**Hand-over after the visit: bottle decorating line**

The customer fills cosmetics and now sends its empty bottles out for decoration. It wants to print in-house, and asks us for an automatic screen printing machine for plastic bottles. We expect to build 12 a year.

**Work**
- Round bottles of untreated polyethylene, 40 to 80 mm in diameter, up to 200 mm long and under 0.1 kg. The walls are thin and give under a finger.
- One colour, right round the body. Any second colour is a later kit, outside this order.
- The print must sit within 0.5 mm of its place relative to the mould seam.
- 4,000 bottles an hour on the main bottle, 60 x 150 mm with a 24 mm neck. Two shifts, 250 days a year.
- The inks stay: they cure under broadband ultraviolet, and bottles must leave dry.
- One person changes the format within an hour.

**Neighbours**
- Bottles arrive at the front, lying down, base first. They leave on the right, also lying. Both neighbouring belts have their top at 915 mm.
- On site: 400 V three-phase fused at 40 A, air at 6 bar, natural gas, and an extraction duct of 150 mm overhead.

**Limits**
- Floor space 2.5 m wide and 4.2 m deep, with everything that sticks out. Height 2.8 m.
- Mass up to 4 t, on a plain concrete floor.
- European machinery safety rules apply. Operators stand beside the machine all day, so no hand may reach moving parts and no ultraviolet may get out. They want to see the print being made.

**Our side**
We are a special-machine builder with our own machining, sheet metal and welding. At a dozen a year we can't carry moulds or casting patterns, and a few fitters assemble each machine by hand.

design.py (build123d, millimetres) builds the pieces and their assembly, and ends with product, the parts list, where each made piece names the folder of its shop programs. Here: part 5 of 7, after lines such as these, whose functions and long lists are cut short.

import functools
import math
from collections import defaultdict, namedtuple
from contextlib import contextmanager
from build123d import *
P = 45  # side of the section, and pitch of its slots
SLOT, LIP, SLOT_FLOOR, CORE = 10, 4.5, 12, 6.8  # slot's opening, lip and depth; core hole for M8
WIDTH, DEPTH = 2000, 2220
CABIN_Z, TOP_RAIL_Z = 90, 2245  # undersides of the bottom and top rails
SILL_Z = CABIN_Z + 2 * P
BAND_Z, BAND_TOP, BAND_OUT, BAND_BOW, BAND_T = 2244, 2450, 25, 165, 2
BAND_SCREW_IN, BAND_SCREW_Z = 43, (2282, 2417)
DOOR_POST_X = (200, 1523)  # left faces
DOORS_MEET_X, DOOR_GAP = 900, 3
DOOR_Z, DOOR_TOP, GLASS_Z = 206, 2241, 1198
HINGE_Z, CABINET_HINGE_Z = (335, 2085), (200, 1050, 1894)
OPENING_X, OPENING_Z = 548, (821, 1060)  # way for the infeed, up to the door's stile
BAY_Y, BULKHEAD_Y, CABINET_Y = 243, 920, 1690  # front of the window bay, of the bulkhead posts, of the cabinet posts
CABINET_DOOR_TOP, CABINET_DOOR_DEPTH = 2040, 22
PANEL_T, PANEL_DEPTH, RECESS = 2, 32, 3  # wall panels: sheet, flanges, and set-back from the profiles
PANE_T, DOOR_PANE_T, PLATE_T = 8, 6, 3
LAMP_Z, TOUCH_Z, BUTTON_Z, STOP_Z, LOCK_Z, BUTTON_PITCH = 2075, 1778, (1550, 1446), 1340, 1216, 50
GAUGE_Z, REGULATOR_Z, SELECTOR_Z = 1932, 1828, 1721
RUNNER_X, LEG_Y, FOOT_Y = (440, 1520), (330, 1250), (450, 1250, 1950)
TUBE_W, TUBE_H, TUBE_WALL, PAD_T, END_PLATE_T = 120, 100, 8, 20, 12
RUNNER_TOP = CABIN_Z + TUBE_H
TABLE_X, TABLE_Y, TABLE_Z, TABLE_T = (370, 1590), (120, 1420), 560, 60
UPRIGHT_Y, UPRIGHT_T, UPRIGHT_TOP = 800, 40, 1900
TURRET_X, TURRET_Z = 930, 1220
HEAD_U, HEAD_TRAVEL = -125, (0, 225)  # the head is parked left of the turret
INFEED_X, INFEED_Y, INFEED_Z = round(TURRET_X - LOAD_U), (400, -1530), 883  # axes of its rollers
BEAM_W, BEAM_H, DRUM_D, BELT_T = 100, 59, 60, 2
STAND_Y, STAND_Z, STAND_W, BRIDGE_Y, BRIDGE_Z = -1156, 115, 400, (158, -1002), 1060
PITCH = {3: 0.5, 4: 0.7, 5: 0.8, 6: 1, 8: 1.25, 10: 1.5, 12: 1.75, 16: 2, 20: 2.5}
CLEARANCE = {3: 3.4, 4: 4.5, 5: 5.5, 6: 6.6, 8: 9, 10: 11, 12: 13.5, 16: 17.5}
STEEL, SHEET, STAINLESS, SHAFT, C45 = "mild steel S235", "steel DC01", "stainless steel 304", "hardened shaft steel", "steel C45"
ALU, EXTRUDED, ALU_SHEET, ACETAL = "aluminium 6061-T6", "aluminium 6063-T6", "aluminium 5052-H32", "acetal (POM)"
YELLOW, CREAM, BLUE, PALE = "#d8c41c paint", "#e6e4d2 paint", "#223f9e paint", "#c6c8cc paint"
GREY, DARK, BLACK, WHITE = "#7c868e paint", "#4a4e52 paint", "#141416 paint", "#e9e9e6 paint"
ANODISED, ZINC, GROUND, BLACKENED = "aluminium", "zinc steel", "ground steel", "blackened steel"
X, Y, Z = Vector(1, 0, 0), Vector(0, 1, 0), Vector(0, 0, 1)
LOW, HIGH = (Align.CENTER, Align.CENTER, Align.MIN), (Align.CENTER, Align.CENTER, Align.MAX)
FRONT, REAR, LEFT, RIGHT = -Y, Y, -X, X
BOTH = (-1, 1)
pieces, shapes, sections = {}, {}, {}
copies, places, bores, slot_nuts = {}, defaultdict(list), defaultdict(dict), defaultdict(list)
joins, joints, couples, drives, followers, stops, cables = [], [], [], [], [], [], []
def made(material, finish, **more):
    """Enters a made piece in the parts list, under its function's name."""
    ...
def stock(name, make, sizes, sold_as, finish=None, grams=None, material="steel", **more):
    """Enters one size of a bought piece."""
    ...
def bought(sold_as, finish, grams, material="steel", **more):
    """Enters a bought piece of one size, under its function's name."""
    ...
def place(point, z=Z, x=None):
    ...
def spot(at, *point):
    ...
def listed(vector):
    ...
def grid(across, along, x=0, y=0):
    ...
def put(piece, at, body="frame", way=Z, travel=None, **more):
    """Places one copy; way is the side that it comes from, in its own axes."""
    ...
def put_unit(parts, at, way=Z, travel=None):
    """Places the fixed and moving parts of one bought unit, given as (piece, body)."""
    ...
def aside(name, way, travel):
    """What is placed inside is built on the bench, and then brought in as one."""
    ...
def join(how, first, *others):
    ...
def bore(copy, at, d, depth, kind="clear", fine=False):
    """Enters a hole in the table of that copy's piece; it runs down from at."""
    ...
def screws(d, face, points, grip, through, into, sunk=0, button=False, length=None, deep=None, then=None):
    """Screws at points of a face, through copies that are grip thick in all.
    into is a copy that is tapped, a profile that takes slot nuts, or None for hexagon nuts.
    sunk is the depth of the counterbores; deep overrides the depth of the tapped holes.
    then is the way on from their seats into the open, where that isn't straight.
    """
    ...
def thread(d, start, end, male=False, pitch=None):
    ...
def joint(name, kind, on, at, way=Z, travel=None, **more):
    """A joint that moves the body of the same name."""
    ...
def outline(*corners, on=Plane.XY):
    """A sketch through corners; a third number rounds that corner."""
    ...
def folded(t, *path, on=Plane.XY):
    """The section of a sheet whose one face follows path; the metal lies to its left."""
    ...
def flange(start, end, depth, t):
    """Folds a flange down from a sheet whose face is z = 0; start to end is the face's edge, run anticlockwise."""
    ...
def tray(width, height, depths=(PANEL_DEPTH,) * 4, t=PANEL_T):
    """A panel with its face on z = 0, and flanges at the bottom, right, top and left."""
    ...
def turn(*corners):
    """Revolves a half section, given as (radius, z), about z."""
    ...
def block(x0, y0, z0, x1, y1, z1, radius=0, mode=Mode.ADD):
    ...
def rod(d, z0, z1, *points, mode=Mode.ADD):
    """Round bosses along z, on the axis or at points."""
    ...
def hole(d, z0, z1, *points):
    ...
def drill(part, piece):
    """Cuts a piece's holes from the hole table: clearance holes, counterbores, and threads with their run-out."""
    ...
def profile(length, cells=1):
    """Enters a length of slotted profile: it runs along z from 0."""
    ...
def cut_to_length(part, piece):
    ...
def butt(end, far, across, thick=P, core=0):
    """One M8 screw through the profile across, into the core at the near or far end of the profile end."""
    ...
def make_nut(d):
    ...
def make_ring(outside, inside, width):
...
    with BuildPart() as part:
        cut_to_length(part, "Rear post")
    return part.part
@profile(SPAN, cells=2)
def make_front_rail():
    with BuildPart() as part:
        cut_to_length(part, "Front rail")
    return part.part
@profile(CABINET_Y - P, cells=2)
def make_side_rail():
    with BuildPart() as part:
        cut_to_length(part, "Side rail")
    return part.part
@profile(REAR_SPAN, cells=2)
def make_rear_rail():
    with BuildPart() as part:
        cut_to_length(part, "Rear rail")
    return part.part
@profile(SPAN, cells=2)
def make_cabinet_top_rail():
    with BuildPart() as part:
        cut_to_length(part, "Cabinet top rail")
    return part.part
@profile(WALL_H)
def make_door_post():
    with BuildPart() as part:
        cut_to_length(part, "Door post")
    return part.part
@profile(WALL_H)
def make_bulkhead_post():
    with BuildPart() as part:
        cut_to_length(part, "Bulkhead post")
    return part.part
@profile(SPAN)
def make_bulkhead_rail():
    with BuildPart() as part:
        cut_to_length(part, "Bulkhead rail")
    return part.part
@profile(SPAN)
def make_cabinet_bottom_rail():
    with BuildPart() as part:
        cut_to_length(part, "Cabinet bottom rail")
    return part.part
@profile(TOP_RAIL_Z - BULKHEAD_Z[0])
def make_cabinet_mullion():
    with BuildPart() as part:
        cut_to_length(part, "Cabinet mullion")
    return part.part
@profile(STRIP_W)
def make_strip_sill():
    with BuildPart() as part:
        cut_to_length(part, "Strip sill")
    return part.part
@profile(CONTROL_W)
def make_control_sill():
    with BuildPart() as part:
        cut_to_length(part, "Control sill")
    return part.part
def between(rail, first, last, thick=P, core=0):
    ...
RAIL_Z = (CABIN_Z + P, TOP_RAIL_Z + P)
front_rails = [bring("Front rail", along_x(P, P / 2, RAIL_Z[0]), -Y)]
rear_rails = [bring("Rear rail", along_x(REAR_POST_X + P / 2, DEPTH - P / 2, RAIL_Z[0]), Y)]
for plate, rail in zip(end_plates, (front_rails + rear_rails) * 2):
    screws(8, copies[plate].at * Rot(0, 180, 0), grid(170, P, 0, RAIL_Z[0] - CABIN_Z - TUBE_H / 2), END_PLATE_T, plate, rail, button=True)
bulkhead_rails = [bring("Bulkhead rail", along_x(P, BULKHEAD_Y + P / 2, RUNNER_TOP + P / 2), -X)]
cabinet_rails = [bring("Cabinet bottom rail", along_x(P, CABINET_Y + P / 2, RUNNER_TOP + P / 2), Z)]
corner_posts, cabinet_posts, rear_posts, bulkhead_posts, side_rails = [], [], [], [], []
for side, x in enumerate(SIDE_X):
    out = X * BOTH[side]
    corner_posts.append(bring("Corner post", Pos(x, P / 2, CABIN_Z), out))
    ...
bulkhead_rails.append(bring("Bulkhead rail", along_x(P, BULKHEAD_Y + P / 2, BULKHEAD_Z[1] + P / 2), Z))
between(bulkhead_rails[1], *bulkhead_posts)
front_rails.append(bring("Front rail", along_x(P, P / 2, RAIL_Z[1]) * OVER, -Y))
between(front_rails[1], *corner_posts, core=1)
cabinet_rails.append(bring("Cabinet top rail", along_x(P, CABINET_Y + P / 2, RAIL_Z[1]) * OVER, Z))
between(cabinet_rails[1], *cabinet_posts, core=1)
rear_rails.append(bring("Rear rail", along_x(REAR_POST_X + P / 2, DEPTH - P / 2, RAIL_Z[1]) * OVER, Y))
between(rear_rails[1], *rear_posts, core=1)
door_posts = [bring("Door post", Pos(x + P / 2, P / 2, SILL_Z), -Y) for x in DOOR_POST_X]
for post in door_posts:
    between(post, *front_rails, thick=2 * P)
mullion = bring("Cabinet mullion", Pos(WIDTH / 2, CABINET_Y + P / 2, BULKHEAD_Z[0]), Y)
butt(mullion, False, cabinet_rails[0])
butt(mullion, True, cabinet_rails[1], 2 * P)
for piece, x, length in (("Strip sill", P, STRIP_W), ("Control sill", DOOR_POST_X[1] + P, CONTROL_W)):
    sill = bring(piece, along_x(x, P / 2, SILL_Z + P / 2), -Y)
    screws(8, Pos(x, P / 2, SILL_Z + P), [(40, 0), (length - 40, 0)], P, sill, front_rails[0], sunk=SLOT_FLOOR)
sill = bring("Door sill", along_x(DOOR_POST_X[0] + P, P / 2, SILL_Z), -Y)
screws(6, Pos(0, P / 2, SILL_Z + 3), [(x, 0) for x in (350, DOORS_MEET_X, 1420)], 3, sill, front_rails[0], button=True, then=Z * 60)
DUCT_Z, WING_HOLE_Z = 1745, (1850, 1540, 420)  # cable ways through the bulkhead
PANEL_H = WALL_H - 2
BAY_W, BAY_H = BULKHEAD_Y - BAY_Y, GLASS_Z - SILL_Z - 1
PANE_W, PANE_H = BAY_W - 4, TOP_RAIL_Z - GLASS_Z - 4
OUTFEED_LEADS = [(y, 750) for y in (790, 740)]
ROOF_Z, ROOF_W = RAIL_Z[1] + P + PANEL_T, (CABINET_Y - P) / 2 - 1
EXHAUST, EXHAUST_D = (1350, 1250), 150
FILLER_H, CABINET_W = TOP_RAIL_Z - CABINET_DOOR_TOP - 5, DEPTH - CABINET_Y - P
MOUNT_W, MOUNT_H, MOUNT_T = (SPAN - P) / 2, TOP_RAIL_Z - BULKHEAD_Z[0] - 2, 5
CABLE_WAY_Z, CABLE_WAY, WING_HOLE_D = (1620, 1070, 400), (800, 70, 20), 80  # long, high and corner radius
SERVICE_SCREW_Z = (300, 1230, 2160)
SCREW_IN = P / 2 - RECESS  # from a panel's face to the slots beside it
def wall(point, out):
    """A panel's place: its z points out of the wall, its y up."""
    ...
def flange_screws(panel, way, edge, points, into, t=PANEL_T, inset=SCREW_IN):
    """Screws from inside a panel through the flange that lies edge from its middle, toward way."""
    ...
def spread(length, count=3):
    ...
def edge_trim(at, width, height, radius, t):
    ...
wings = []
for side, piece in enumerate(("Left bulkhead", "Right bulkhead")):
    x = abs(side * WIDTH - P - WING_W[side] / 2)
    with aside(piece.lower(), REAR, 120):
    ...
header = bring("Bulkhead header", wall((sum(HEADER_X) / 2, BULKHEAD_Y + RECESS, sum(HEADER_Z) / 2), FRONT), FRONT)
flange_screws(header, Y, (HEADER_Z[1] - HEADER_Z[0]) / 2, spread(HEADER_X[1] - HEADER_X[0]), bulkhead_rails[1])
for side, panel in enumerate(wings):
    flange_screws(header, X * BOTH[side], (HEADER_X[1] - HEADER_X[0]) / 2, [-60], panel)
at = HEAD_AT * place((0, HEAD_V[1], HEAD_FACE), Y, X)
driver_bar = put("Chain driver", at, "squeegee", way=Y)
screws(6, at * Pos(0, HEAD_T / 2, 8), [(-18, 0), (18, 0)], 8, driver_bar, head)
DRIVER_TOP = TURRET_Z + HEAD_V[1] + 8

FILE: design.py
at = place((CROSS_CHAIN_X, CROSS_CHAIN_Y, DRIVER_TOP + CHAIN[0] / 2 - CROSS_CHAIN_R), Y, Z)
cross_chain, fixed_run = put_unit([("Cross cable chain", "squeegee"), ("Fixed chain run", "frame")], at)
screws(4, place((CROSS_CHAIN_X - CROSS_CHAIN_LEGS[0], CROSS_CHAIN_Y + CHAIN[1] / 2, UPRIGHT_TOP), -Z, X), [(14, 0), (32, 0)], PLATE_T, chain_tray, fixed_run, button=True, length=8, deep=5)
screws(4, place((TURRET_X + HEAD_U, CROSS_CHAIN_Y + CHAIN[1] / 2, DRIVER_TOP - 8), -Z, X), [(-18, 0), (0, 0)], 8, driver_bar, cross_chain, length=12, deep=4)
mounting_plates = []
for side, piece in enumerate(("Drive mounting plate", "Supply mounting plate")):
    at = wall((abs(side * WIDTH - P - MOUNT_W / 2), CABINET_Y + P - RECESS, BULKHEAD_Z[0] + 1 + MOUNT_H / 2), REAR)
    mounting_plates.append(put(piece, at))
    for way, post in ((-BOTH[side], cabinet_posts[side]), (BOTH[side], mullion)):
        flange_screws(mounting_plates[-1], X * way, MOUNT_W / 2, spread(MOUNT_H), post, MOUNT_T)
    for z in CABLE_WAY_Z:
        edge_trim(at * Pos(0, z - BULKHEAD_Z[0] - MOUNT_H / 2), *CABLE_WAY, MOUNT_T)


# ---------------------------------------------------------------- electrical cabinet

ROW_Z, PLATE_Y = (1850, 1300, 700), CABINET_Y + P - RECESS
DRIVE, SMALL_DRIVE = ("Servo drive 1 kW", "servo drive 400 V, 3 A, 9 A peak, safe torque off, brake output", (60, 200, 180), DARK, 2200), ("Servo drive 400 W", "servo drive 400 V, 1.5 A, 4.5 A peak, safe torque off, brake output", (45, 200, 180), DARK, 1600)
INVERTER = ("Belt inverter", "frequency inverter 400 V, 0.37 kW, safe torque off", (70, 150, 150), DARK, 1100)
CONTACTOR = ("Contactor", "safety contactor 400 V, 50 A, coil 24 V", (55, 120, 130), PALE, 900)
BRANCH_PITCH = 54
CABINET_ROWS = [  # plate, row, units by their jobs
    (0, 0, {"turret rotor": ("Servo drive 4 kW", "servo drive 400 V, 10 A, 30 A peak, safe torque off, brake output", (100, 260, 220), DARK, 5200),
            "lift screw": DRIVE, "squeegee screw": DRIVE, "squeegee along screw": SMALL_DRIVE, "screen screw": DRIVE, "burner screw": DRIVE}),
    (0, 1, {"flame spin rotor": DRIVE, "print spin rotor": DRIVE, "cure spin rotor": DRIVE, "loader screw": SMALL_DRIVE, "unloader screw": SMALL_DRIVE, "infeed belt": INVERTER, "outfeed belt": INVERTER}),
    (0, 2, {"branches": ("Branch breaker row", "row of 13 circuit breakers 400 V on a bus bar 63 A: 16 A, 6 A and 4 A", (13 * BRANCH_PITCH, 90, 75), WHITE, 4800)}),
    (1, 0, {"contactor 2": CONTACTOR, "contactor 1": CONTACTOR,
            "filter": ("Mains filter", "mains filter 400 V, 50 A", (80, 250, 100), ZINC, 2600),
            "breakers": ("Breaker row", "row of circuit breakers 400 V: 40 A for the drive rail, 10 A for the lamp, 4 A for the 24 V supply, 1 A for the fan", (144, 90, 75), WHITE, 1200),
            "isolator": ("Isolator", "main isolator 400 V, 63 A, lockable, with earth terminal", (70, 110, 90), DARK, 500),
            "24 V": ("Power supply", "power supply 24 V 20 A, 480 W", (80, 125, 130), ZINC, 1300),
            "protector": ("Circuit protector", "electronic circuit breaker 24 V, 8 channels of 1 to 10 A", (70, 125, 110), PALE, 400)}),
    (1, 1, {"controller": ("Motion controller", "motion controller 24 V, EtherCAT, 30 W", (100, 150, 110), PALE, 1100),
            "I/O": ("Terminal row", "row of I/O terminals 24 V, 48 inputs, 32 outputs", (108, 100, 70), WHITE, 700),
            "safety": ("Safety relay", "configurable safety relay 24 V, 12 inputs of two channels, 8 safe outputs with delays", (90, 110, 115), YELLOW, 600),
            "burner": ("Burner control", "burner control 24 V, with igniter and flame monitor", (100, 160, 110), BLACK, 1200)}),
    (1, 2, {"ballast": ("Lamp ballast", "UV lamp ballast 400 V, 3 kW, 30 to 100%, with a control input 24 V", (110, 380, 260), ZINC, 14000),
            "fan": ("Cabinet fan", "filter fan 24 V 12 W, 100 m3/h", (110, 150, 80), PALE, 700),
            "earth": ("Earth bar", "earth bar with 14 terminals", (50, 140, 70), "brass", 300),
            "lamp contactor": ("Lamp contactor", "contactor 400 V, 16 A, coil 24 V", (45, 80, 90), PALE, 400)})]
UNIT_PITCH, FIRST_UNIT, TRANSFORMER, EARTH_Z, UNDER_BAR_Z = 115, 130, (1230, FOOT_Y[2]), 960, 540
BOARD, BOARD_HOLES, BOARD_T, SPACER, BOARD_X = (110, 70), (100, 60), 1.6, 12, 1750
BOARD_PLUGS = {"supply": (-36, 26), "inputs": (10, 26), "gas 1": (-33, -26), "gas 2": (-11, -26), "shutter": (11, -26), "dump": (33, -26)}


@made("FR4", "green plastic")
def make_valve_board():
    with BuildPart() as part:
        block(-BOARD[0] / 2, -BOARD[1] / 2, 0, BOARD[0] / 2, BOARD[1] / 2, BOARD_T, 2)
        hole(3.2, 0, BOARD_T, *grid(*BOARD_HOLES))
    return part.part


@bought("hexagon spacer M3 x 12, male and female", "brass", 3, "brass", threads=[thread(3, (0, 0, 0), (0, 0, -6), True)])
def make_board_spacer():
    with BuildPart() as part:
        with BuildSketch():
            RegularPolygon(2.75, 6, major_radius=False)
        extrude(amount=SPACER)
        rod(3, -6, 0)
        drill(part, "Board spacer")
    return part.part


@bought("lamp transformer 400 V to 460 V, 4 kVA, with choke, earth screw M5 in its core frame", DARK, 52000)
def make_lamp_transformer():
    with BuildPart() as part:
        block(-170, -100, 0, 170, 100, 4, 6)
        block(-150, -55, 4, 150, 55, 270, 3)  # core
        for x in (-100, 0, 100):
            block(x - 46, -90, 60, x + 46, 90, 210, 20)  # windings
        drill(part, "Lamp transformer")
    return part.part


with aside("cabinet floor", Z, 50):
    cabinet_floor = put("Cabinet floor", place((WIDTH / 2, CABINET_Y + P + (CABINET_W - P - 12) / 2, RUNNER_TOP), -Z, X))
    at = Pos(*TRANSFORMER, RUNNER_TOP + PLATE_T)
    transformer = put("Lamp transformer", at)
    screws(8, at * Pos(0, 0, 4), grid(320, 170), 4 + PLATE_T, [transformer, cabinet_floor], None)
    earth(at * Pos(110, 0, 270), transformer)
    earth(at * Pos(110, -150, 0), cabinet_floor, PLATE_T)
for x, runner in zip(RUNNER_X, runners):
    screws(6, Pos(x, 0, RUNNER_TOP + PLATE_T), [(0, 1800), (0, 2100)], PLATE_T, cabinet_floor, runner, button=True, length=12, deep=TUBE_WALL)
units = {}
for plate, row, jobs in CABINET_ROWS:
    for k, (job, unit) in enumerate(jobs.items()):
        at = wall((P + plate * (MOUNT_W + P) + (FIRST_UNIT + k * UNIT_PITCH if len(jobs) > 1 else MOUNT_W / 2), PLATE_Y, ROW_Z[row]), REAR)
        box_unit(*unit, at, mounting_plates[plate], MOUNT_T)
        units[job] = (at.position, unit[2][1] / 2, CABLE_WAY_Z[row])
bore(mounting_plates[1], wall(units["fan"][0], REAR), 100, MOUNT_T)  # the fan blows the cabinet's air into the cabin, which is extracted
earth(wall((WIDTH / 2 - 100, PLATE_Y, EARTH_Z), REAR), mounting_plates[0], deep=MOUNT_T)
earth(place((WIDTH / 2, CABINET_Y + P, EARTH_Z), REAR, Z), mullion)
earth(place((RUNNER_X[1], CABINET_Y - 90, RUNNER_TOP), Z, Y), runners[1], deep=TUBE_WALL)
BOARD_AT = wall((BOARD_X, PLATE_Y + SPACER, ROW_Z[1]), REAR)
spacers = []
for point in grid(*BOARD_HOLES):
    bore(mounting_plates[1], BOARD_AT * Pos(*point, -SPACER), 3, MOUNT_T, "tap")
    spacers.append(put("Board spacer", BOARD_AT * Pos(*point, -SPACER)))
put("Valve board", BOARD_AT)
for point, spacer in zip(grid(*BOARD_HOLES), spacers):
    screws(3, BOARD_AT * Pos(0, 0, BOARD_T), [point], BOARD_T, [], spacer)


# ---------------------------------------------------------------- walls

for side, out in enumerate((LEFT, RIGHT)):
    x, rearward = abs(side * WIDTH - RECESS), X * BOTH[side]  # rearward: in a panel's own axes
    at = wall((x, (P + BAY_Y) / 2, SILL_Z + WALL_H / 2), out)
    corner = put("Corner panel", at)
    flange_screws(corner, -rearward, (BAY_Y - P) / 2, spread(PANEL_H), corner_posts[side])
    bay = put(("Left bay panel", "Right bay panel")[side], wall((x, BAY_Y + BAY_W / 2, GLASS_Z - BAY_H / 2), out), travel=260)
    flange_screws(bay, rearward, BAY_W / 2, spread(BAY_H, 2), bulkhead_posts[side])
    flange_screws(bay, -rearward, BAY_W / 2, spread(BAY_H, 2), corner)
    pane_at, brackets = wall((x, BAY_Y + BAY_W / 2, (GLASS_Z + TOP_RAIL_Z) / 2), out), []
    for way, height in [(way, h * (PANE_H / 2 - 35)) for way in BOTH for h in BOTH]:
        at = pane_at * place((way * BAY_W / 2, height, -PANE_T), Y * -way, X * -way)
        brackets.append(bracket := put("Window bracket", at, way=Y))
        face, inside = at * place((PANEL_T, SCREW_IN - PANE_T, 0), X, Y), FRONT * 60 - out * 80
        if way == BOTH[side]:
            screws(6, face, [(0, 0)], PANEL_T, bracket, bulkhead_posts[side], button=True, then=inside)
        else:
            screws(6, face, [(0, 0)], 2 * PANEL_T, [bracket, corner], None, button=True, then=-out * 100)
    pane = put("Side window", pane_at)
    join("glue", pane, put("Window seal", pane_at, in_place="wound"))
    for bracket in brackets:
        face = copies[bracket].at * place((25, -PANE_T, 0), -Y)
        put(stock("Window washer", make_ring, (40, CLEARANCE[6], PLATE_T), "large washer M6, 40 x 3, stainless", "stainless steel", 29), face)
        screws(6, face * Pos(0, 0, PLATE_T), [(0, 0)], PLATE_T + PANE_T + PANEL_T, [bracket], None, button=True, then=-out * 100)
        bore(pane, face, 8, PANE_T)  # the pane grows by 1 in the warmth
    if side:
        at = wall((WIDTH + PANEL_T, 0, 0), out)
        panel = put("Service cover", at)
        for y, post in ((BULKHEAD_Y, bulkhead_posts[side]), (CABINET_Y, cabinet_posts[side])):
            screws(6, at, [(y + P / 2, z) for z in SERVICE_SCREW_Z], PANEL_T, panel, post, button=True)
    else:
        panel = put("Side panel", wall((x, (BULKHEAD_Y + P + CABINET_Y) / 2, SILL_Z + WALL_H / 2), out))
        for way, post in ((-rearward, bulkhead_posts[side]), (rearward, cabinet_posts[side])):
            flange_screws(panel, way, (CABINET_Y - BULKHEAD_Y - P) / 2, spread(PANEL_H), post)
    filler = put("Filler panel", wall((side * WIDTH, CABINET_Y + P + CABINET_W / 2 - 1, TOP_RAIL_Z - 2 - FILLER_H / 2), out) * Rot(0, 0, 180 * side))
    flange_screws(filler, X, CABINET_W / 2 - 1, (-60, 60), cabinet_posts[side], inset=P / 2)
strip = put("Gauge strip", wall((P + STRIP_W / 2, RECESS, SILL_Z + (WALL_H + P) / 2), FRONT))
for way, post in ((-X, corner_posts[0]), (X, door_posts[0])):
    flange_screws(strip, way, STRIP_W / 2, spread(PANEL_H - P), post)
for y, z in OUTFEED_LEADS:
    gland(wall((WIDTH - RECESS, y, z), RIGHT), "Right bay panel-1")
for x, z in GUARD_TUBES:
    gland(wall((x, GUARD_Y[1], z), FRONT), guard_plate)
gear_motor(*outfeed_seat)


# ---------------------------------------------------------------- doors

DOOR_X = ((DOOR_POST_X[0] + P + DOOR_GAP, DOORS_MEET_X - DOOR_GAP), (DOORS_MEET_X + DOOR_GAP, DOOR_POST_X[1] - DOOR_GAP))
DOOR_RAIL_L = [x1 - x0 - 2 * P for x0, x1 in DOOR_X]
DOOR_RAIL_Z = (DOOR_Z + P / 2, GLASS_Z - P / 2, DOOR_TOP - P / 2)
LOWER_H, UPPER_H = [b - a - P for a, b in zip(DOOR_RAIL_Z, DOOR_RAIL_Z[1:])]
PANE_IN, GASKET_LIP = 7, 6  # a pane's depth in the slot, and the gasket's visible width
HINGE_OFF, HINGE_REACH, HINGE_H, HINGE_SCREWS = 8, (P + DOOR_GAP) / 2, 44, (11, 33)
LEAF_DEPTH, LOCK_IN, CAM_DEPTH = 14, 45, 21  # the control door's flanges; from its edge to its lock; from its face to the cam
CONTROL_DOOR = (CONTROL_W - 2 * DOOR_GAP - 2, DOOR_TOP - SILL_Z - P - DOOR_GAP)
SIDE_DOOR = (DEPTH - CABINET_Y - P - DOOR_GAP, CABINET_DOOR_TOP - CABIN_Z - 5)

REAR_COVER = (WIDTH / 2 - CABINET_DOOR_DEPTH - 2, DOOR_TOP - RAIL_Z[0])
SPINE, SPINE_Z = (20, 30, 2), (HINGE_Z[0] + HINGE_H + 10, HINGE_Z[1] - 10)  # the tube inside the control door: wide, deep and wall
REBATE, REBATE_Z = (12, 25, 800), (250, 1420)  # the bars that the control door shuts against
TOUCH, TOUCH_GLASS, TOUCH_CUT, BEZEL_T = (360, 295), (250, 220), (318, 254), 8
SWING = {"left door": 24, "right door": 180, "control door": 180, "cabinet door": 180}  # the infeed stops the left door
LUG_X, LUG_H, LUG_T, KEEPER_X, KEEPER_Z, KEEPER_TURNS = (4, 62), 60, 8, 14, LOCK_Z + 100, 17


@profile(DOOR_TOP - DOOR_Z)
def make_door_stile():
    with BuildPart() as part:
        cut_to_length(part, "Door stile")
    return part.part


@profile(DOOR_RAIL_L[0])
def make_left_door_rail():
    with BuildPart() as part:
        cut_to_length(part, "Left door rail")
    return part.part


@profile(DOOR_RAIL_L[1])
def make_right_door_rail():
    with BuildPart() as part:
        cut_to_length(part, "Right door rail")
    return part.part


@profile(WALL_H, cells=2)
def make_rear_mullion():
    with BuildPart() as part:
        cut_to_length(part, "Rear mullion")
    return part.part


def pane(width, height):
    block(-width / 2 - PANE_IN, -height / 2 - PANE_IN, -DOOR_PANE_T / 2, width / 2 + PANE_IN, height / 2 + PANE_IN, DOOR_PANE_T / 2)


@made("PC", "clear")
def make_left_door_window():
    with BuildPart() as part:
        pane(DOOR_RAIL_L[0], UPPER_H)
    return part.part


@made("PC", "clear")
def make_right_door_window():
    with BuildPart() as part:
        pane(DOOR_RAIL_L[1], UPPER_H)
    return part.part


@made("ABS", "#c6c8cc plastic")
def make_right_door_panel():
    with BuildPart() as part:
        pane(DOOR_RAIL_L[1], LOWER_H)
    return part.part


@made(SHEET, PALE)
def make_left_door_panel():
    x, z = sum(DOOR_X[0]) / 2, sum(DOOR_RAIL_Z[:2]) / 2
    with BuildPart() as part:
        tray(DOOR_RAIL_L[0], LOWER_H - 2)
        block(OPENING_X - x, OPENING_Z[0] - z, -P, DOOR_RAIL_L[0], OPENING_Z[1] - z, 0, mode=Mode.SUBTRACT)
        drill(part, "Left door panel")
    return part.part


def make_gasket(width, height):
    x, y = width / 2 + PANE_IN + 2, height / 2 + PANE_IN + 2
    with BuildPart() as part:
        block(-x, -y, -SLOT / 2, x, y, SLOT / 2)
        block(2 - x, 2 - y, -DOOR_PANE_T / 2, x - 2, y - 2, DOOR_PANE_T / 2, mode=Mode.SUBTRACT)
        block(GASKET_LIP - width / 2, GASKET_LIP - height / 2, -SLOT, width / 2 - GASKET_LIP, height / 2 - GASKET_LIP, SLOT, mode=Mode.SUBTRACT)
    return part.part


def make_hinge_half(name, hand, upper):
    """The frame's half carries the pin; the door's half lies above it, toward hand."""
    way, (low, high) = hand * BOTH[upper], sorted((0, BOTH[upper] * HINGE_H))
    with BuildPart() as part:
        block(min(0, way * 36), low, -HINGE_OFF, max(0, way * 36), high, -1)
        with Locations(Location((0, low, 0), (-90, 0, 0))):
            Cylinder(HINGE_OFF - 0.5, HINGE_H, align=LOW)
        with Locations(Location((0, 0, 0), (-90, 0, 0))):
            Cylinder(4 + 0.05 * upper, 25 + upper, align=LOW, mode=Mode.SUBTRACT if upper else Mode.ADD)
        drill(part, name)
    return part.part


def hinges(name, at, hand, heights, leaf):
    """Lift-off hinges on a door, along the line at, a wall's place; the door lies toward hand along its x."""
    word, pins = ("Right", "Left")[hand > 0], []
    for z in heights:
        axis = at * Pos(0, z, HINGE_OFF)
        halves = [(f"{word} hinge {half}", body, upper) for half, body, upper in (("pin", "frame", 0), ("eye", name, 1))]
        pin, eye = put_unit([(stock(piece, make_hinge_half, (piece, hand, upper), f"lift-off hinge 45, {word.lower()} hand", ZINC, 90, "zinc"), body) for piece, body, upper in halves], axis)
        points = [(hand * HINGE_REACH, y) for y in HINGE_SCREWS]
        if copies[leaf].piece in sections:
            screws(6, axis * Pos(0, 0, -1), points, HINGE_OFF - 1, eye, leaf, button=True)
        else:
            screws(6, axis * Pos(0, 0, -1), points, HINGE_OFF - 1 + PANEL_T, [eye, leaf], None, button=True)
        pins.append(pin)
    return pins


def hang(name, pins, hand, post, swing, **more):
    for pin in pins:
        screws(6, copies[pin].at * Pos(0, 0, -1), [(-hand * HINGE_REACH, -y) for y in HINGE_SCREWS], HINGE_OFF - 1, pin, post, button=True)
    joint(name, "hinge", "frame", copies[pins[0]].at, Y * -hand, (0, swing), lifts_off=True, **more)


SWITCH = "coded safety door switch, two channels, 24 V, with magnetic latch 75 N"
TARGET, TONGUE_T = (70, 22, 12), 6


@bought(SWITCH, "#b8261e plastic", 120, "PA6")
def make_door_switch():
    with BuildPart() as part:
        block(-35, -8.5, 0, 35, 30.5, 22, 3)
        drill(part, "Door switch")
    return part.part


GUARD_LOCK = "coded safety switch with guard locking 2000 N, locked by spring, released by 24 V, two channels"


@bought(GUARD_LOCK, "#b8261e plastic", 420, "PA6")
def make_guard_lock():  # its bolt, which drops through the tongue, is left out
    tongue = TOP_RAIL_Z + P / 2 - DOOR_RAIL_Z[2]
    with BuildPart() as part:
        block(-35, -8.5, 0, 35, 24, 30, 3)
        block(-35, 10, 13, 35, tongue + 14, 60, 3)
        block(-16, tongue - 5, 10, 16, tongue + 5, 40, mode=Mode.SUBTRACT)
        drill(part, "Guard lock")
    return part.part


@bought("coded tongue for a safety switch with guard locking", "stainless steel", 90)
def make_guard_tongue():
    with BuildPart() as part:
        Box(*TARGET[:2], TONGUE_T, align=LOW)
        Box(20, TONGUE_T, 36, align=LOW)
        block(-5, -TONGUE_T, 20, 5, TONGUE_T, 30, mode=Mode.SUBTRACT)
        drill(part, "Guard tongue")
    return part.part


@bought("coded magnet for a safety door switch", "#b8261e plastic", 45, "PA6")
def make_switch_magnet():
    with BuildPart() as part:
        Box(*TARGET, align=LOW)
        drill(part, "Switch magnet")
    return part.part


def door_switch(at, profile, piece="Door switch", high=22):
    name = put(piece, at)
    screws(5, at * Pos(0, 0, high), [(-22, 0), (22, 0)], high, name, profile, sunk=high - 11)
    switches.append(spot(at, 0, 0, high))


def bonded_magnet(at, leaf):
    """Inside a sheet door, opposite its switch; at is on the door's face."""
    join("glue", leaf, put("Switch magnet", at * place((0, 0, -PANEL_T), -Z, Y), copies[leaf].body))


LOCK = "quarter-turn cam lock M22 with spring washer"


@bought(LOCK, "chrome", 40, "zinc", threads=[thread(22, (0, 0, 0), (0, 0, -14), True, 1.5)])
def make_lock_barrel():
    with BuildPart() as part:
        turn((7.05, -14), (11, -14), (11, 0), (14, 0), (13, 5), (7.05, 5))
    return part.part


def make_lock_plug(depth):
    with BuildPart() as part:
        rod(14, -depth, 3)
        block(-1.5, -5, 0, 1.5, 5, 3, mode=Mode.SUBTRACT)  # key way
        drill(part, f"Lock plug {depth}")
    return part.part


@bought(LOCK, ZINC, 25)
def make_lock_cam():
    """A quarter turn puts it into the slot of the post beside it."""
    with BuildPart() as part:
        block(-9, -LOCK_IN - 11, -3, 9, 9, 0, 6)
        drill(part, "Lock cam")
    return part.part


def cam_lock(name, at, leaf, depth):
    """Drawn unlocked; depth is from the door's face to the cam."""
    door = copies[leaf].body
    bore(leaf, at, 22.5, PANEL_T)
    lock = put_unit([("Lock barrel", door), (stock(f"Lock plug {depth}", make_lock_plug, (depth,), LOCK, "chrome", depth + 4, "zinc"), name)], at)
    put("Fixing nut", at * Pos(0, 0, -PANEL_T) * FLIP, door, travel=depth + 10)
    screws(5, at * Pos(0, 0, -depth - 3) * FLIP, [(0, 0)], 3, put("Lock cam", at * Pos(0, 0, -depth), name, -Z), lock[1], button=True)
    joint(name, "hinge", door, at, holds_by=lock)


@made(SHEET, GREY)
def make_control_door():
    with BuildPart() as part:
        tray(*CONTROL_DOOR, (LEAF_DEPTH,) * 4)
        with Locations((0, TOUCH_Z - DOOR_TOP + CONTROL_DOOR[1] / 2)):
            Box(*TOUCH_CUT, 2 * LEAF_DEPTH, mode=Mode.SUBTRACT)
        drill(part, "Control door")
    return part.part


@made(STEEL, GREY)
def make_control_door_spine():
    """Welded along the hinged edge, it keeps the door from twisting."""
    wide, deep, t = SPINE
    with BuildPart() as part:
        with BuildSketch():
            RectangleRounded(wide, deep, 2 * t)
            RectangleRounded(wide - 2 * t, deep - 2 * t, t, mode=Mode.SUBTRACT)
        extrude(amount=SPINE_Z[1] - SPINE_Z[0])
    return part.part


@made(EXTRUDED, ANODISED)
def make_rebate_bar():
    with BuildPart() as part:
        block(0, 0, 0, *REBATE)
        drill(part, "Rebate bar")
    return part.part


@made(SHEET, PALE)
def make_left_cabinet_door():
    with BuildPart() as part:
        tray(*SIDE_DOOR, (CABINET_DOOR_DEPTH,) * 4)
        drill(part, "Left cabinet door")
    return part.part


@made(SHEET, PALE)
def make_right_cabinet_door():
    with BuildPart() as part:
        tray(*SIDE_DOOR, (CABINET_DOOR_DEPTH,) * 4)
        drill(part, "Right cabinet door")
    return part.part


@made(STAINLESS, "stainless steel")
def make_door_lug():
    with BuildPart() as part:
        block(-LUG_X[1], -LUG_H / 2, 0, -LUG_X[0], LUG_H / 2, LUG_T, 4)
        drill(part, "Door lug")
    return part.part

def vented(part, piece):
    Box(*REAR_COVER, PANEL_T, align=HIGH)
    with BuildSketch() as slots:  # the cabinet breathes through these slots
        with Locations(*[(0, side * (REAR_COVER[1] / 2 - 200)) for side in BOTH]):
            with GridLocations(130, 20, 3, 5):
                SlotOverall(110, 6)
    extrude(slots.sketch, amount=-PANEL_T, mode=Mode.SUBTRACT)
    drill(part, piece)


@made(SHEET, PALE)
def make_rear_cover():
    with BuildPart() as part:
        vented(part, "Rear cover")
    return part.part


@made(SHEET, PALE)
def make_isolator_cover():
    with BuildPart() as part:
        vented(part, "Isolator cover")
    return part.part


ISOLATOR_SHAFT = DEPTH + PANEL_T - PLATE_Y - 90


@bought("isolator handle, lockable, with door coupling and shaft 8", "#c8201c plastic", 300, "PA6", threads=[thread(22, (0, 0, 0), (0, 0, -22), True, 1.5)])
def make_isolator_handle():
    with BuildPart() as part:
        turn((0, -ISOLATOR_SHAFT), (4, -ISOLATOR_SHAFT), (4, -22), (11, -22), (11, 0), (32, 0), (30, 8), (0, 8))
        block(-7, -28, 8, 7, 28, 22, 5)
    return part.part


TOUCH_PANEL = "panel PC with 12 inch touch screen, 24 V, 40 W"


@bought(TOUCH_PANEL, "#8f9094 paint", 3600, "aluminium")
def make_touch_panel():
    with BuildPart() as part:
        Box(*TOUCH, BEZEL_T, align=LOW)
        chamfer(part.edges().group_by(Axis.Z)[-1], 2)
        Box(TOUCH_CUT[0] - 2, TOUCH_CUT[1] - 2, 60, align=HIGH)
        with Locations((0, 0, BEZEL_T)):
            Box(*TOUCH_GLASS, 5, align=HIGH, mode=Mode.SUBTRACT)
        drill(part, "Touch panel")
    return part.part


@bought(TOUCH_PANEL, "#4f9fcf plastic", 400, "glass")
def make_touch_screen():
    with BuildPart() as part:
        with Locations((0, 0, BEZEL_T - 5)):
            Box(TOUCH_GLASS[0] - 3, TOUCH_GLASS[1] - 3, 3, align=LOW)
    return part.part


def make_legend_plate(width):
    with BuildPart() as part:
        block(-width / 2, 0, 0, width / 2, 20, 1.5, 2)
    return part.part


def legend(width, at, panel):
    piece = stock(f"Legend plate {width}", make_legend_plate, (width,), f"self-adhesive legend plate {width} x 20", "#b4b6ba plastic", round(width / 25), "ABS")
    join("glue", panel, put(piece, at * Pos(0, 20, 0), copies[panel].body))


@bought("emergency stop disc 90, yellow", "#e0c818 plastic", 12, "ABS")
def make_stop_disc():
    with BuildPart() as part:
        rod(90, 0, PANEL_T)
        hole(22.5, 0, PANEL_T)
    return part.part


BOX_X, BOX_Z, TUBE_LAMP_Y, TUBE_LAMP_Z, BOX_PLUG = 1590, (1250, 2200), 212, (1430, 1980), (170, 1548)


@made(SHEET, WHITE)
def make_control_box():
    path = ((DOOR_POST_X[1] + 8, P), (BOX_X + PANEL_T, P), (BOX_X + PANEL_T, BAY_Y - PANEL_T), (WIDTH - P - 25, BAY_Y - PANEL_T), (WIDTH - P - 25, BAY_Y - 60))
    with BuildPart() as part:
        extrude(folded(PANEL_T, *path, on=Plane.XY.offset(BOX_Z[0])), amount=BOX_Z[1] - BOX_Z[0])
        drill(part, "Control box")
    return part.part


@bought("tube luminaire 24 V, 14 W, 550 long", "white plastic", 500, "PC")
def make_tube_lamp():
    half = (TUBE_LAMP_Z[1] - TUBE_LAMP_Z[0]) / 2
    with BuildPart() as part:
        block(-16, -half - 20, 0, 16, half + 20, 3, 3)
        extrude(outline((-16, 3), (16, 3), (20, 42, 18), (-20, 42, 18), on=Plane.XZ), amount=half, both=True)
        drill(part, "Tube lamp")
    return part.part


switches, controls = [], []
with aside("control box", REAR, 20):
    control_box = put("Control box", Pos())
    at = wall((BOX_X, TUBE_LAMP_Y, sum(TUBE_LAMP_Z) / 2), LEFT)
    screws(5, at * Pos(0, 0, 3), [(0, side * ((TUBE_LAMP_Z[1] - TUBE_LAMP_Z[0]) / 2 + 10)) for side in BOTH], 3 + PANEL_T, [put("Tube lamp", at), control_box], None, button=True)
    panel_device("Blanking plug", "blanking plug 22, grey", ("button", 28, 4), "#8c9094 plastic", wall((BOX_X, *BOX_PLUG), LEFT), control_box, False)
screws(6, place((DOOR_POST_X[1] + P / 2, P + PANEL_T, sum(BOX_Z) / 2), Y, Z), [(s, 0) for s in spread(BOX_Z[1] - BOX_Z[0])], PANEL_T, control_box, door_posts[1], button=True)
STRIP_FACE = wall((P + STRIP_W / 2, RECESS, 0), FRONT)
panel_device("Pressure gauge", "panel pressure gauge 63, 0 to 10 bar, with threaded case", ("gauge", 70, 14), "chrome", STRIP_FACE * Pos(0, GAUGE_Z, 0), strip, False, neck=63)
panel_device("Regulator knob", "panel air regulator G1/8", ("knob", 40, 42), "black plastic", STRIP_FACE * Pos(0, REGULATOR_Z, 0), strip, False)
selector = panel_device("Selector switch", "selector switch 22, two positions", ("selector", 30, 26), "black plastic", STRIP_FACE * Pos(0, SELECTOR_Z, 0), strip)
for z in (REGULATOR_Z + 12, SELECTOR_Z):
    legend(40, STRIP_FACE * Pos(0, z, 0), strip)

for side, (x0, x1) in enumerate(DOOR_X):
    word, hand, middle = ("Left", "Right")[side], -BOTH[side], (x0 + x1) / 2
    name = f"{word.lower()} door"
    door_switch(place((DOORS_MEET_X - hand * 100, P, TOP_RAIL_Z + P / 2), Y, X), front_rails[1], "Guard lock", 30)
    with aside(name, FRONT, P + 10 if side else -INFEED_Y[1] + 100):
        stiles = [bring("Door stile", Pos(x0 + P / 2, P / 2, DOOR_Z), LEFT, name)]
        rails = [bring(f"{word} door rail", along_x(x0 + P, P / 2, z), RIGHT, name) for z in DOOR_RAIL_Z]
        for rail in rails:
            butt(rail, False, stiles[0])
        for piece, k, height in [(f"{word} door window", 1, UPPER_H), ("Right door panel", 0, LOWER_H)][:1 + side]:
            at = wall((middle, P / 2, sum(DOOR_RAIL_Z[k:k + 2]) / 2), FRONT)
            with aside(piece.lower(), RIGHT, x1 - x0):
                put(piece, at, name)
                size = (DOOR_RAIL_L[side], round(height))
                put(stock("Gasket {}x{}".format(*map(round, size)), make_gasket, size, "glazing gasket EPDM, slot 10, pane 6, lips 2.5 squeezed to 2", "black rubber", 250, "rubber EPDM"), at, name, in_place="wound")
        stiles.append(bring("Door stile", Pos(x1 - P / 2, P / 2, DOOR_Z) * Rot(0, 0, 180), RIGHT, name))
        for rail in rails:
            butt(rail, True, stiles[1])
        at = place((DOORS_MEET_X - hand * 100, P, DOOR_RAIL_Z[2]), Y, X)
        screws(5, at * Pos(0, 0, TONGUE_T), [(-22, 0), (22, 0)], TONGUE_T, put("Guard tongue", at, name), rails[2])
        if not side:
            panel = put("Left door panel", wall((middle, RECESS, sum(DOOR_RAIL_Z[:2]) / 2), FRONT), name)
            for way, stile in zip(BOTH, stiles):
                flange_screws(panel, X * way, DOOR_RAIL_L[0] / 2, (-380, 50, 405), stile)
        pins = hinges(name, wall(((x0, x1)[side] - hand * DOOR_GAP / 2, 0, 0), FRONT), hand, HINGE_Z, stiles[side])
    hang(name, pins, hand, door_posts[side], SWING[name])

door_switch(place((DOOR_POST_X[1] + P, P / 2, LOCK_Z - 110), X, -Z), door_posts[1])
for z in REBATE_Z:
    rebate = bring("Rebate bar", Pos(DOOR_POST_X[1] + P, LEAF_DEPTH, z), RIGHT)
    screws(6, place((DOOR_POST_X[1] + P + REBATE[0], P / 2, z + REBATE[2] / 2), X, Z), [(s, 0) for s in spread(REBATE[2])], REBATE[0], rebate, door_posts[1], button=True)
middle = DOOR_TOP - CONTROL_DOOR[1] / 2
DOOR_FACE = wall((WIDTH - P - DOOR_GAP - CONTROL_DOOR[0] / 2, 0, 0), FRONT)
with aside("control door", FRONT, 80):
    control_door = put("Control door", DOOR_FACE * Pos(0, middle, 0), "control door")
    at = Pos(WIDTH - P - DOOR_GAP - 3 * PANEL_T - SPINE[0] / 2, PANEL_T + SPINE[1] / 2, SPINE_Z[0])
    join("weld", control_door, bring("Control door spine", at, REAR, "control door"))
    cam_lock("lock", DOOR_FACE * Pos(LOCK_IN - CONTROL_DOOR[0] / 2, LOCK_Z, 0), control_door, CAM_DEPTH)
    bonded_magnet(DOOR_FACE * Pos(16 - CONTROL_DOOR[0] / 2, LOCK_Z - 110, 0), control_door)
    at = DOOR_FACE * Pos(0, TOUCH_Z, 0)
    touch_panel, glass = put_unit([("Touch panel", "control door"), ("Touch screen", "control door")], at)
    join("glue", touch_panel, glass)
    screws(4, at * Pos(0, 0, -PANEL_T) * FLIP, grid(TOUCH[0] - 80, TOUCH[1] - 20), PANEL_T, control_door, touch_panel, button=True, length=8, deep=7.5)
    lamp = panel_device("Mains lamp", "pilot lamp 22, white, LED 24 V", ("button", 30, 16), "#fff2dc plastic", DOOR_FACE * Pos(0, LAMP_Z, 0), control_door)
    legend(40, DOOR_FACE * Pos(0, LAMP_Z, 0), control_door)
    colours = {"Green": "#1f6b52", "Amber": "#e8a81c", "Blue": "#28287c", "Black": "#141416", "Red": "#b0262c"}
    for z, row in zip(BUTTON_Z, (("Green", "Green", "Amber", "Blue", "Black"), ("Red", None, None, None, "Black"))):
        for k, colour in enumerate(row):
            at = DOOR_FACE * Pos((k - 2) * BUTTON_PITCH, z, 0)
            look = (f"{colour} button", f"push button 22, {colour.lower()}", ("button", 30, 12), f"{colours[colour]} plastic") if colour else ("Selector switch", "selector switch 22, two positions", ("selector", 30, 26), "black plastic")
            controls.append(panel_device(*look, at, control_door))
        legend(4 * BUTTON_PITCH, DOOR_FACE * Pos(-BUTTON_PITCH / 2, z, 0), control_door)
    stop_button = panel_device("Emergency stop button", "emergency stop button 40, red, latching, two channels", ("mushroom", 40, 42), "#c8201c plastic", DOOR_FACE * Pos(0, STOP_Z, 0), control_door, collar="Stop disc")
    pins = hinges("control door", wall((WIDTH - P - DOOR_GAP / 2, 0, 0), FRONT), -1, HINGE_Z, control_door)
hang("control door", pins, -1, corner_posts[1], SWING["control door"])
stops.append({"joint": "control door", "at": 0, "between": [control_door, rebate]})

rear_mullion = bring("Rear mullion", Pos(WIDTH / 2, DEPTH - P / 2, SILL_Z) * Rot(0, 0, 90), REAR)
between(rear_mullion, *rear_rails, thick=2 * P, core=1)

for side, (word, out) in enumerate((("Left", LEFT), ("Right", RIGHT))):
    name, hand = f"{word.lower()} cabinet door", BOTH[side]
    switch_z = LOCK_Z + 110 * hand
    door_switch(place((abs(side * WIDTH - REAR_POST_X), DEPTH - P, switch_z), FRONT, Z * -hand), rear_posts[side])
    line = wall((side * WIDTH, CABINET_Y + P + DOOR_GAP / 2, 0), out)
    with aside(name, out, 60):
        leaf = put(f"{word} cabinet door", line * Pos(hand * (SIDE_DOOR[0] + DOOR_GAP) / 2, CABINET_DOOR_TOP - SIDE_DOOR[1] / 2, 0), name)
        bonded_magnet(wall((side * WIDTH, DEPTH - P - TARGET[1] / 2, switch_z), out), leaf)
        earth(place((abs(side * WIDTH - 13), CABINET_Y + P + 60, CABINET_DOOR_TOP - SIDE_DOOR[1] + PANEL_T), Z, Y), leaf, PANEL_T)
        if side:
            cam_lock("cabinet lock", wall((WIDTH, DEPTH - P - LOCK_IN - 5, LOCK_Z), out), leaf, round(REAR_POST_X - 1.5))
        pins = hinges(name, line, hand, CABINET_HINGE_Z, leaf)
    hang(name, pins, hand, cabinet_posts[side], SWING["cabinet door"], **({} if side else {"after": {"cabinet screw": 360 * KEEPER_TURNS}}))
for hand, post in zip(BOTH, rear_posts):
    at = wall((WIDTH / 2 + hand * (WIDTH / 2 - CABINET_DOOR_DEPTH) / 2, DEPTH + PANEL_T, DOOR_TOP - REAR_COVER[1] / 2), REAR)
    piece = "Rear cover" if hand < 0 else "Isolator cover"
    with aside(piece.lower(), REAR, 40 if hand < 0 else ISOLATOR_SHAFT + 20):
        cover = put(piece, at)
        earth(wall((WIDTH / 2 + hand * 150, DEPTH, UNDER_BAR_Z), FRONT), cover, PANEL_T)
        if hand > 0:
            seat = wall((units["isolator"][0].X, DEPTH + PANEL_T, ROW_Z[0]), REAR)
            bore(cover, seat, 22.5, PANEL_T)
            put("Isolator handle", seat)
            put("Fixing nut", seat * Pos(0, 0, -PANEL_T) * FLIP, travel=ISOLATOR_SHAFT + 10)
    for profile_behind, x in ((post, copies[post].at.position.X), (rear_mullion, WIDTH / 2 + hand * P / 2)):
        screws(6, at, [(at.position.X - x, y) for y in spread(REAR_COVER[1] - 100)], PANEL_T, cover, profile_behind, button=True)

# The mains lie behind both cabinet doors. The right one has a lock; the left is shut from the rear by a screw that takes a hexagon key
at = wall((0, DEPTH + PANEL_T + LUG_T, KEEPER_Z), REAR)
lug = put("Door lug", at * Pos(0, 0, -LUG_T))
screws(6, at, [(-REAR_POST_X, side * 18) for side in BOTH], LUG_T + PANEL_T, [lug, "Rear cover-1"], rear_posts[0], button=True)
at = at * Pos(-KEEPER_X, 0, 0)
bore(lug, at, 6, LUG_T, "tap")
bore("Left cabinet door-1", at * Pos(0, 0, -LUG_T - PANEL_T), CLEARANCE[6], PANEL_T)
put("Button screw M6x16", at, "cabinet screw")
joint("cabinet screw", "screw", "frame", at, Z, (0, 360 * KEEPER_TURNS), pitch=PITCH[6], comes_out=True)


# ---------------------------------------------------------------- stand of the infeed

STUB_Z, FOOT_D, BRACKET, BRACKET_T, BRACKET_HOLE = 50, 40, 42, 6, 24


@profile(BELT_TOP - STAND_Z - P)
def make_stand_post():
    with BuildPart() as part:
        cut_to_length(part, "Stand post")
    return part.part


@profile(STAND_W)
def make_stand_cross_bar():
    with BuildPart() as part:
        cut_to_length(part, "Stand cross bar")
    return part.part


@profile(STAND_Z - STUB_Z)
def make_stand_stub():
    with BuildPart() as part:
        cut_to_length(part, "Stand stub")
    return part.part


@profile(-STAND_Y - P / 2, cells=2)
def make_stand_tie():
    with BuildPart() as part:
        cut_to_length(part, "Stand tie")
    return part.part


@profile(SIDE_PIECE_Y[1] - SIDE_PIECE_Y[0])
def make_side_piece():
    with BuildPart() as part:
        cut_to_length(part, "Side piece")
    return part.part


@bought("swivel foot 40, M8 x 50", ZINC, 70, threads=[thread(8, (0, 0, 22), (0, 0, STUB_Z + 18), True)])
def make_swivel_foot():
    with BuildPart() as part:
        turn((0, 0), (FOOT_D / 2, 0), (FOOT_D / 2, 5), (9, 15), (7, 22), (4, 22), (4, STUB_Z + 18), (0, STUB_Z + 18))
    return part.part


@bought("die-cast profile bracket 42 x 42", "#8c9094 paint", 60, "aluminium")
def make_profile_bracket():
    with BuildPart() as part:
        extrude(outline((0, 0), (BRACKET, 0), (BRACKET, BRACKET_T), (BRACKET_T, BRACKET), (0, BRACKET)), amount=20, both=True)
        block(BRACKET_T, BRACKET_T, -16, BRACKET, BRACKET, 16, mode=Mode.SUBTRACT)
        drill(part, "Profile bracket")
    return part.part


def bracket_faces(at):
    """The seats of a bracket's two screws: on its leg along x, and on its leg along y."""
    return at * place((BRACKET_HOLE, BRACKET_T, 0), Y), at * place((BRACKET_T, BRACKET_HOLE, 0), X)


side_pieces = []
for side in BOTH:
    side_pieces.append(bring("Side piece", along_y(INFEED_X + side * BEAM_SIDE, SIDE_PIECE_Y[0], INFEED_Z) * Rot(0, 0, 90 - 90 * side), X * side))
    for y in (SIDE_PIECE_Y[0] + 25, SIDE_PIECE_Y[1] - 25):
        beside(side_pieces[-1], infeed, (INFEED_X + side * (BEAM_W / 2 + P), y, INFEED_Z), X * side)
    end_cap(side_pieces[-1], False)
guide_bridge(1, put("Guide bridge", BRIDGE_AT[1], way=Y, travel=BRIDGE_WAY), side_pieces, [(0, -BRIDGE_SCREW), (0, BRIDGE_SCREW)])
with aside("foot of the stand", FRONT, 50):
    cross = bring("Stand cross bar", along_x(INFEED_X - STAND_W / 2, STAND_Y, STAND_Z + P / 2), Z)
    tie = bring("Stand tie", place((INFEED_X, STAND_Y + P / 2, STAND_Z + P / 2), Y, Z), REAR)
    for end, side in enumerate(BOTH):
        butt(tie, False, cross, core=side)
        x = INFEED_X + side * (STAND_W - P) / 2
        stub = put("Stand stub", Pos(x, STAND_Y, STUB_Z), way=-Z)
        butt(stub, True, cross)
        bore(stub, place((x, STAND_Y, STUB_Z), -Z), 8, 24, "tap")
        put(stock("Nut M8", make_nut, (8,), "ISO4032 M8"), place((x, STAND_Y, STUB_Z), -Z))
        put("Swivel foot", Pos(x, STAND_Y, 0), way=-Z)
        end_cap(cross, end)
for side in BOTH:
    with aside("left stand post" if side < 0 else "right stand post", X * side, P + 10):
        post = put("Stand post", Pos(INFEED_X + side * BEAM_SIDE, STAND_Y, STAND_Z + P) * Rot(0, 0, 90 - 90 * side))
        end_cap(post, True)
    butt(post, False, cross)
    beside(post, infeed, (INFEED_X + side * (BEAM_W / 2 + P), STAND_Y, INFEED_Z), X * side)
    at = place((INFEED_X + side * (BEAM_W / 2 + P), STAND_Y, STAND_Z + P), -Y * side, X * side)
    bracket = put("Profile bracket", at, way=Y)
    for face, into in zip(bracket_faces(at), (cross, post)):
        screws(8, face, [(0, 0)], BRACKET_T, bracket, into)
    at = place((INFEED_X + side * P, 0, STAND_Z + P / 2), Z * -side, X * side)
    bracket = put("Profile bracket", at, way=X)
    to_rail, to_tie = bracket_faces(at)
    screws(8, to_tie, [(0, 0)], BRACKET_T, bracket, tie)
    screws(8, to_rail, [(0, 0)], BRACKET_T + P, [bracket, front_rails[0]], None)


# ---------------------------------------------------------------- inlets, roof and extraction

FAN_FLANGE, FAN_D, HEIGHT, DUCT_PLATE_T, DUCT_X = 340, 300, 2500, 6, 40
FAN_LEADS = [(EXHAUST[0], EXHAUST[1] + side * (FAN_FLANGE / 2 + 25)) for side in BOTH]
INLETS = {"air": 480, "gas": 580}  # along the right wall
MAINS = (units["isolator"][0].X, PLATE_Y + 140)


@bought("centrifugal hot-gas extraction fan 150, for gas to 200 C, 400 V 250 W, 400 m3/h at 700 Pa, with flow switch", GREY, 7500)
def make_exhaust_fan():
    top = HEIGHT - ROOF_Z
    with BuildPart() as part:
        block(-FAN_FLANGE / 2, -FAN_FLANGE / 2, 0, FAN_FLANGE / 2, FAN_FLANGE / 2, 3, 10)
        turn((0, 3), (FAN_D / 2, 3), (FAN_D / 2, top - 65, 15), (EXHAUST_D / 2, top - 45), (EXHAUST_D / 2, top), (EXHAUST_D / 2 - 2, top), (EXHAUST_D / 2 - 2, top - 60), (0, top - 60))
        hole(EXHAUST_D + 20, 0, top - 60)  # its impeller is left out
        drill(part, "Exhaust fan")
    return part.part


@made(STEEL, PALE)
def make_duct_plate():
    """Shuts the fan's inlet, so that all its air comes through the two ducts: about 170 m3/h each."""
    with BuildPart() as part:
        block(-FAN_FLANGE / 2, -FAN_FLANGE / 2, -DUCT_PLATE_T, FAN_FLANGE / 2, FAN_FLANGE / 2, 0, 10)
        drill(part, "Duct plate")
    return part.part


inlets = {job: panel_device(f"{job.capitalize()} inlet", f"bulkhead union G1/2 for {job}, body M28", ("union", 36, 24), "brass", wall((WIDTH - RECESS, y, 360), RIGHT), "Right bay panel-1", False, neck=28) for job, y in INLETS.items()}
for k, piece in enumerate(("Front roof", "Rear roof", "Cabinet roof")):
    at = Pos(WIDTH / 2, P + (ROOF_W + 1) * (k + 0.5) if k < 2 else (CABINET_Y + DEPTH) / 2, ROOF_Z)
    with aside(piece.lower(), Z, 160):
        roof = put(piece, at)
        if piece == "Rear roof":
            bore(roof, Pos(*EXHAUST, ROOF_Z), EXHAUST_D + 20, PANEL_T)
            fan = put("Exhaust fan", Pos(*EXHAUST, ROOF_Z))
            plate = put("Duct plate", Pos(*EXHAUST, ROOF_Z - PANEL_T), way=-Z)
            screws(6, Pos(*EXHAUST, ROOF_Z + 3), grid(FAN_FLANGE - 30, FAN_FLANGE - 30), 3 + PANEL_T + DUCT_PLATE_T, [fan, roof, plate], None, button=True)
            fan_spigots = [duct_spigot(place((EXHAUST[0] + side * DUCT_X, EXHAUST[1], ROOF_Z - PANEL_T - DUCT_PLATE_T), -Z, Y), plate, DUCT_PLATE_T) for side in BOTH]
            for point in FAN_LEADS:
                gland(Pos(*point, ROOF_Z), roof)
        if piece == "Cabinet roof":
            panel_device("Mains inlet", "brass cable gland M32 for the mains cable, 5 x 10 mm2, 400 V 40 A", ("gland", 40, 32), "chrome", Pos(*MAINS, ROOF_Z), roof, False, neck=32)
            earth(place((MAINS[0] - 100, MAINS[1] + 200, ROOF_Z - PANEL_T), -Z, X), roof, PANEL_T)
    for side, rails, across in zip(BOTH, side_rails, (cabinet_rails[1], rear_rails[1])):
        if k < 2:
            screws(6, at, [(side * (WIDTH - P) / 2, y) for y in spread(ROOF_W - 80, 2)], PANEL_T, roof, rails[1], button=True)
        else:
            screws(6, at, [(x, side * (DEPTH - CABINET_Y - P) / 2) for x in (-750, 750)], PANEL_T, roof, across, button=True)


# ---------------------------------------------------------------- roof band

BAND_H, BAND_HALF, BAND_TAB = BAND_TOP - BAND_Z, WIDTH / 2 + BAND_OUT - BAND_T, 65
BOW_LEAD = 40  # the flat that the rolls leave at each end
BOW_ANGLE = 2 * math.atan(BAND_BOW / BAND_HALF)
BOW_R = (BAND_HALF - BOW_LEAD * math.cos(BOW_ANGLE)) / math.sin(BOW_ANGLE)


def bow_points(inset):
    """End, start of the curve, and crown of the bowed front, inset from its outer face; y = 0 is the outer face's corner."""
    sin, cos = math.sin(BOW_ANGLE), math.cos(BOW_ANGLE)
    centre, radius = BOW_R * cos - BOW_LEAD * sin, BOW_R - inset
    start = (radius * sin, centre - radius * cos)
    return (BAND_HALF - inset, start[1] + (BAND_HALF - inset - start[0]) * sin / cos), start, (0, centre - radius)


def bow(inset, back, corner):
    (ex, ey), (sx, sy), crown = bow_points(inset)
    with BuildSketch() as plan:
        with BuildLine():
            ThreePointArc((-sx, sy), crown, (sx, sy))
            Polyline((sx, sy), (ex, ey), (ex, back), (-ex, back), (-ex, ey), (-sx, sy))
        make_face()
        fillet([plan.vertices().sort_by_distance((side * ex, ey, 0))[0] for side in BOTH], corner)
    return plan.sketch


@made(SHEET, BLUE)
def make_front_band():
    with BuildPart() as part:
        extrude(bow(0, BAND_TAB, 2 * BAND_T), amount=BAND_H)
        extrude(bow(BAND_T, BAND_TAB, BAND_T), amount=BAND_H, mode=Mode.SUBTRACT)
        block(-WIDTH, 8, BAND_H - 6, WIDTH, BAND_TAB, BAND_H, mode=Mode.SUBTRACT)  # clears the side band's flange
        drill(part, "Front band")
    return part.part


@made(SHEET, BLUE)
def make_bow_plate():
    with BuildPart() as part:
        extrude(bow(BAND_T, BAND_OUT - 2, 2 * BAND_T), amount=BAND_T)
    return part.part


def side_band(part, piece):
    length = DEPTH + 2 * BAND_OUT
    block(-length / 2, 2 * BAND_T, -BAND_T, length / 2, BAND_H - 2 * BAND_T, 0)
    for start, end in ((DEPTH / 2, 5), (-5, -DEPTH / 2)):  # lies on the posts
        flange((start, BAND_H - 2 * BAND_T), (end, BAND_H - 2 * BAND_T), 90, BAND_T)
    flange((BAND_TAB + 2 - length / 2, 2 * BAND_T), (length / 2 - BAND_TAB - 2, 2 * BAND_T), BAND_OUT - 1, BAND_T)
    drill(part, piece)


@made(SHEET, BLUE)
def make_left_band():
    with BuildPart() as part:
        side_band(part, "Left band")
    return part.part


@made(SHEET, BLUE)
def make_right_band():
    with BuildPart() as part:
        side_band(part, "Right band")
    return part.part


@made(SHEET, BLUE)
def make_rear_band():
    with BuildPart() as part:
        tray(2 * BAND_HALF, BAND_H, (BAND_OUT - 1, BAND_TAB, BAND_OUT - 1, BAND_TAB))
        drill(part, "Rear band")
    return part.part


def roof_band():
    sides = []
    for side, (piece, out) in enumerate((("Left band", LEFT), ("Right band", RIGHT))):
        sides.append(bring(piece, wall((WIDTH / 2 + out.X * (WIDTH / 2 + BAND_OUT), DEPTH / 2, BAND_Z), out), out))
        for post in (corner_posts[side], cabinet_posts[side], rear_posts[side]):
            screws(8, copies[post].at * Pos(0, 0, POST_L + BAND_T), [(0, 0)], BAND_T, sides[-1], post, button=True, length=20)
    with aside("bowed front", FRONT, 300):
        front = put("Front band", Pos(WIDTH / 2, -BAND_OUT, BAND_Z))
        join("weld", front, *[put("Bow plate", Pos(WIDTH / 2, -BAND_OUT, z), way=Y) for z in (BAND_Z, BAND_TOP - BAND_T)])
    rear = put("Rear band", wall((WIDTH / 2, DEPTH + BAND_OUT, BAND_Z + BAND_H / 2), REAR))
    for side, band in enumerate(sides):
        for end, way in ((front, -BOTH[side]), (rear, BOTH[side])):
            points = [(way * (DEPTH / 2 + BAND_OUT - BAND_SCREW_IN), z - BAND_Z) for z in BAND_SCREW_Z]
            screws(5, copies[band].at, points, 2 * BAND_T, [band, end], None, button=True)


roof_band()


# ---------------------------------------------------------------- cables and hoses

POWER, SIGNAL, LEAD, BLACK_LEAD = "#e07818 rubber", "#2e8b3c rubber", "#6c7074 rubber", "black rubber"
AIR, GAS, FLUE, EARTH = "#a9adb0 plastic", "#b03a20 rubber", "stainless steel", "#9ab822 rubber"  # the flues are strip-wound metal hose
LANE_Y, LANE_PITCH, LOW_Z, OVERHEAD_Z = 1650, 5, WING_HOLE_Z[2], TOP_RAIL_Z + 25
WING_X = [copies[panel].at.position.X for panel in wings]
TABLE_WAYS = {"left": (560, 500), "right": (1240, 330)}
UV_WAY = (400, 205)
for point in TABLE_WAYS.values():
    bore(table, Pos(*point, TABLE_Z), 60, TABLE_T)
for point, d in ((LAMP, 20), (UV_WAY, 24), (SENSOR_WAY, 16)):
    bore(upright, MACHINE * Pos(*point), d, UPRIGHT_T)


def to(x=None, y=None, z=None):
    """A corner of a cable's way; what is left out stays as it was."""
    return x, y, z


def cable(d, finish, *way):
    """Runs through corners, bent at 3.5 diameters; a body's name carries the corners after it."""
    body, corners = "frame", []
    for item in way:
        if isinstance(item, str):
            body = item
            continue
        point = Vector(*[old if new is None else new for new, old in zip(item, corners[-1][1] if corners else item)])
        if not corners or (point - corners[-1][1]).length > 1:
            corners.append((body, point))
    legs = [b - a for (_, a), (_, b) in zip(corners, corners[1:])]
    through = [(*corners[0], legs[0])]
    for k, ((body, point), before, after) in enumerate(zip(corners[1:], legs, legs[1:])):
        lead = min(3.5 * d, before.length * (0.48 if k else 0.9), after.length * (0.48 if k < len(legs) - 2 else 0.9))
        through += [(body, point - before.normalized() * lead, before), (body, point + after.normalized() * lead, after)]
    through.append((*corners[-1], legs[-1]))
    cables.append({"d": d, "finish": finish, "through": [[body, listed(point), listed(leg.normalized())] for body, point, leg in through]})


def terminal(job, k=0, side=-1):
    """Terminal k on the underside (-1) or top (1) of a unit in the cabinet."""
    at, half, _ = units[job]
    return at + Vector(12 * (k % 3 - 1), 25 + 11 * (k // 3), side * half)


def inward(job, k):
    """From behind the machine along its own lane, and through the mounting plate to a terminal."""
    end = terminal(job, k)
    return [to(y=LANE_Y - LANE_PITCH * (len(cables) % 36)), to(x=end.X, z=units[job][2] + 12 * (k // 3) - 12), to(y=end.Y), end]
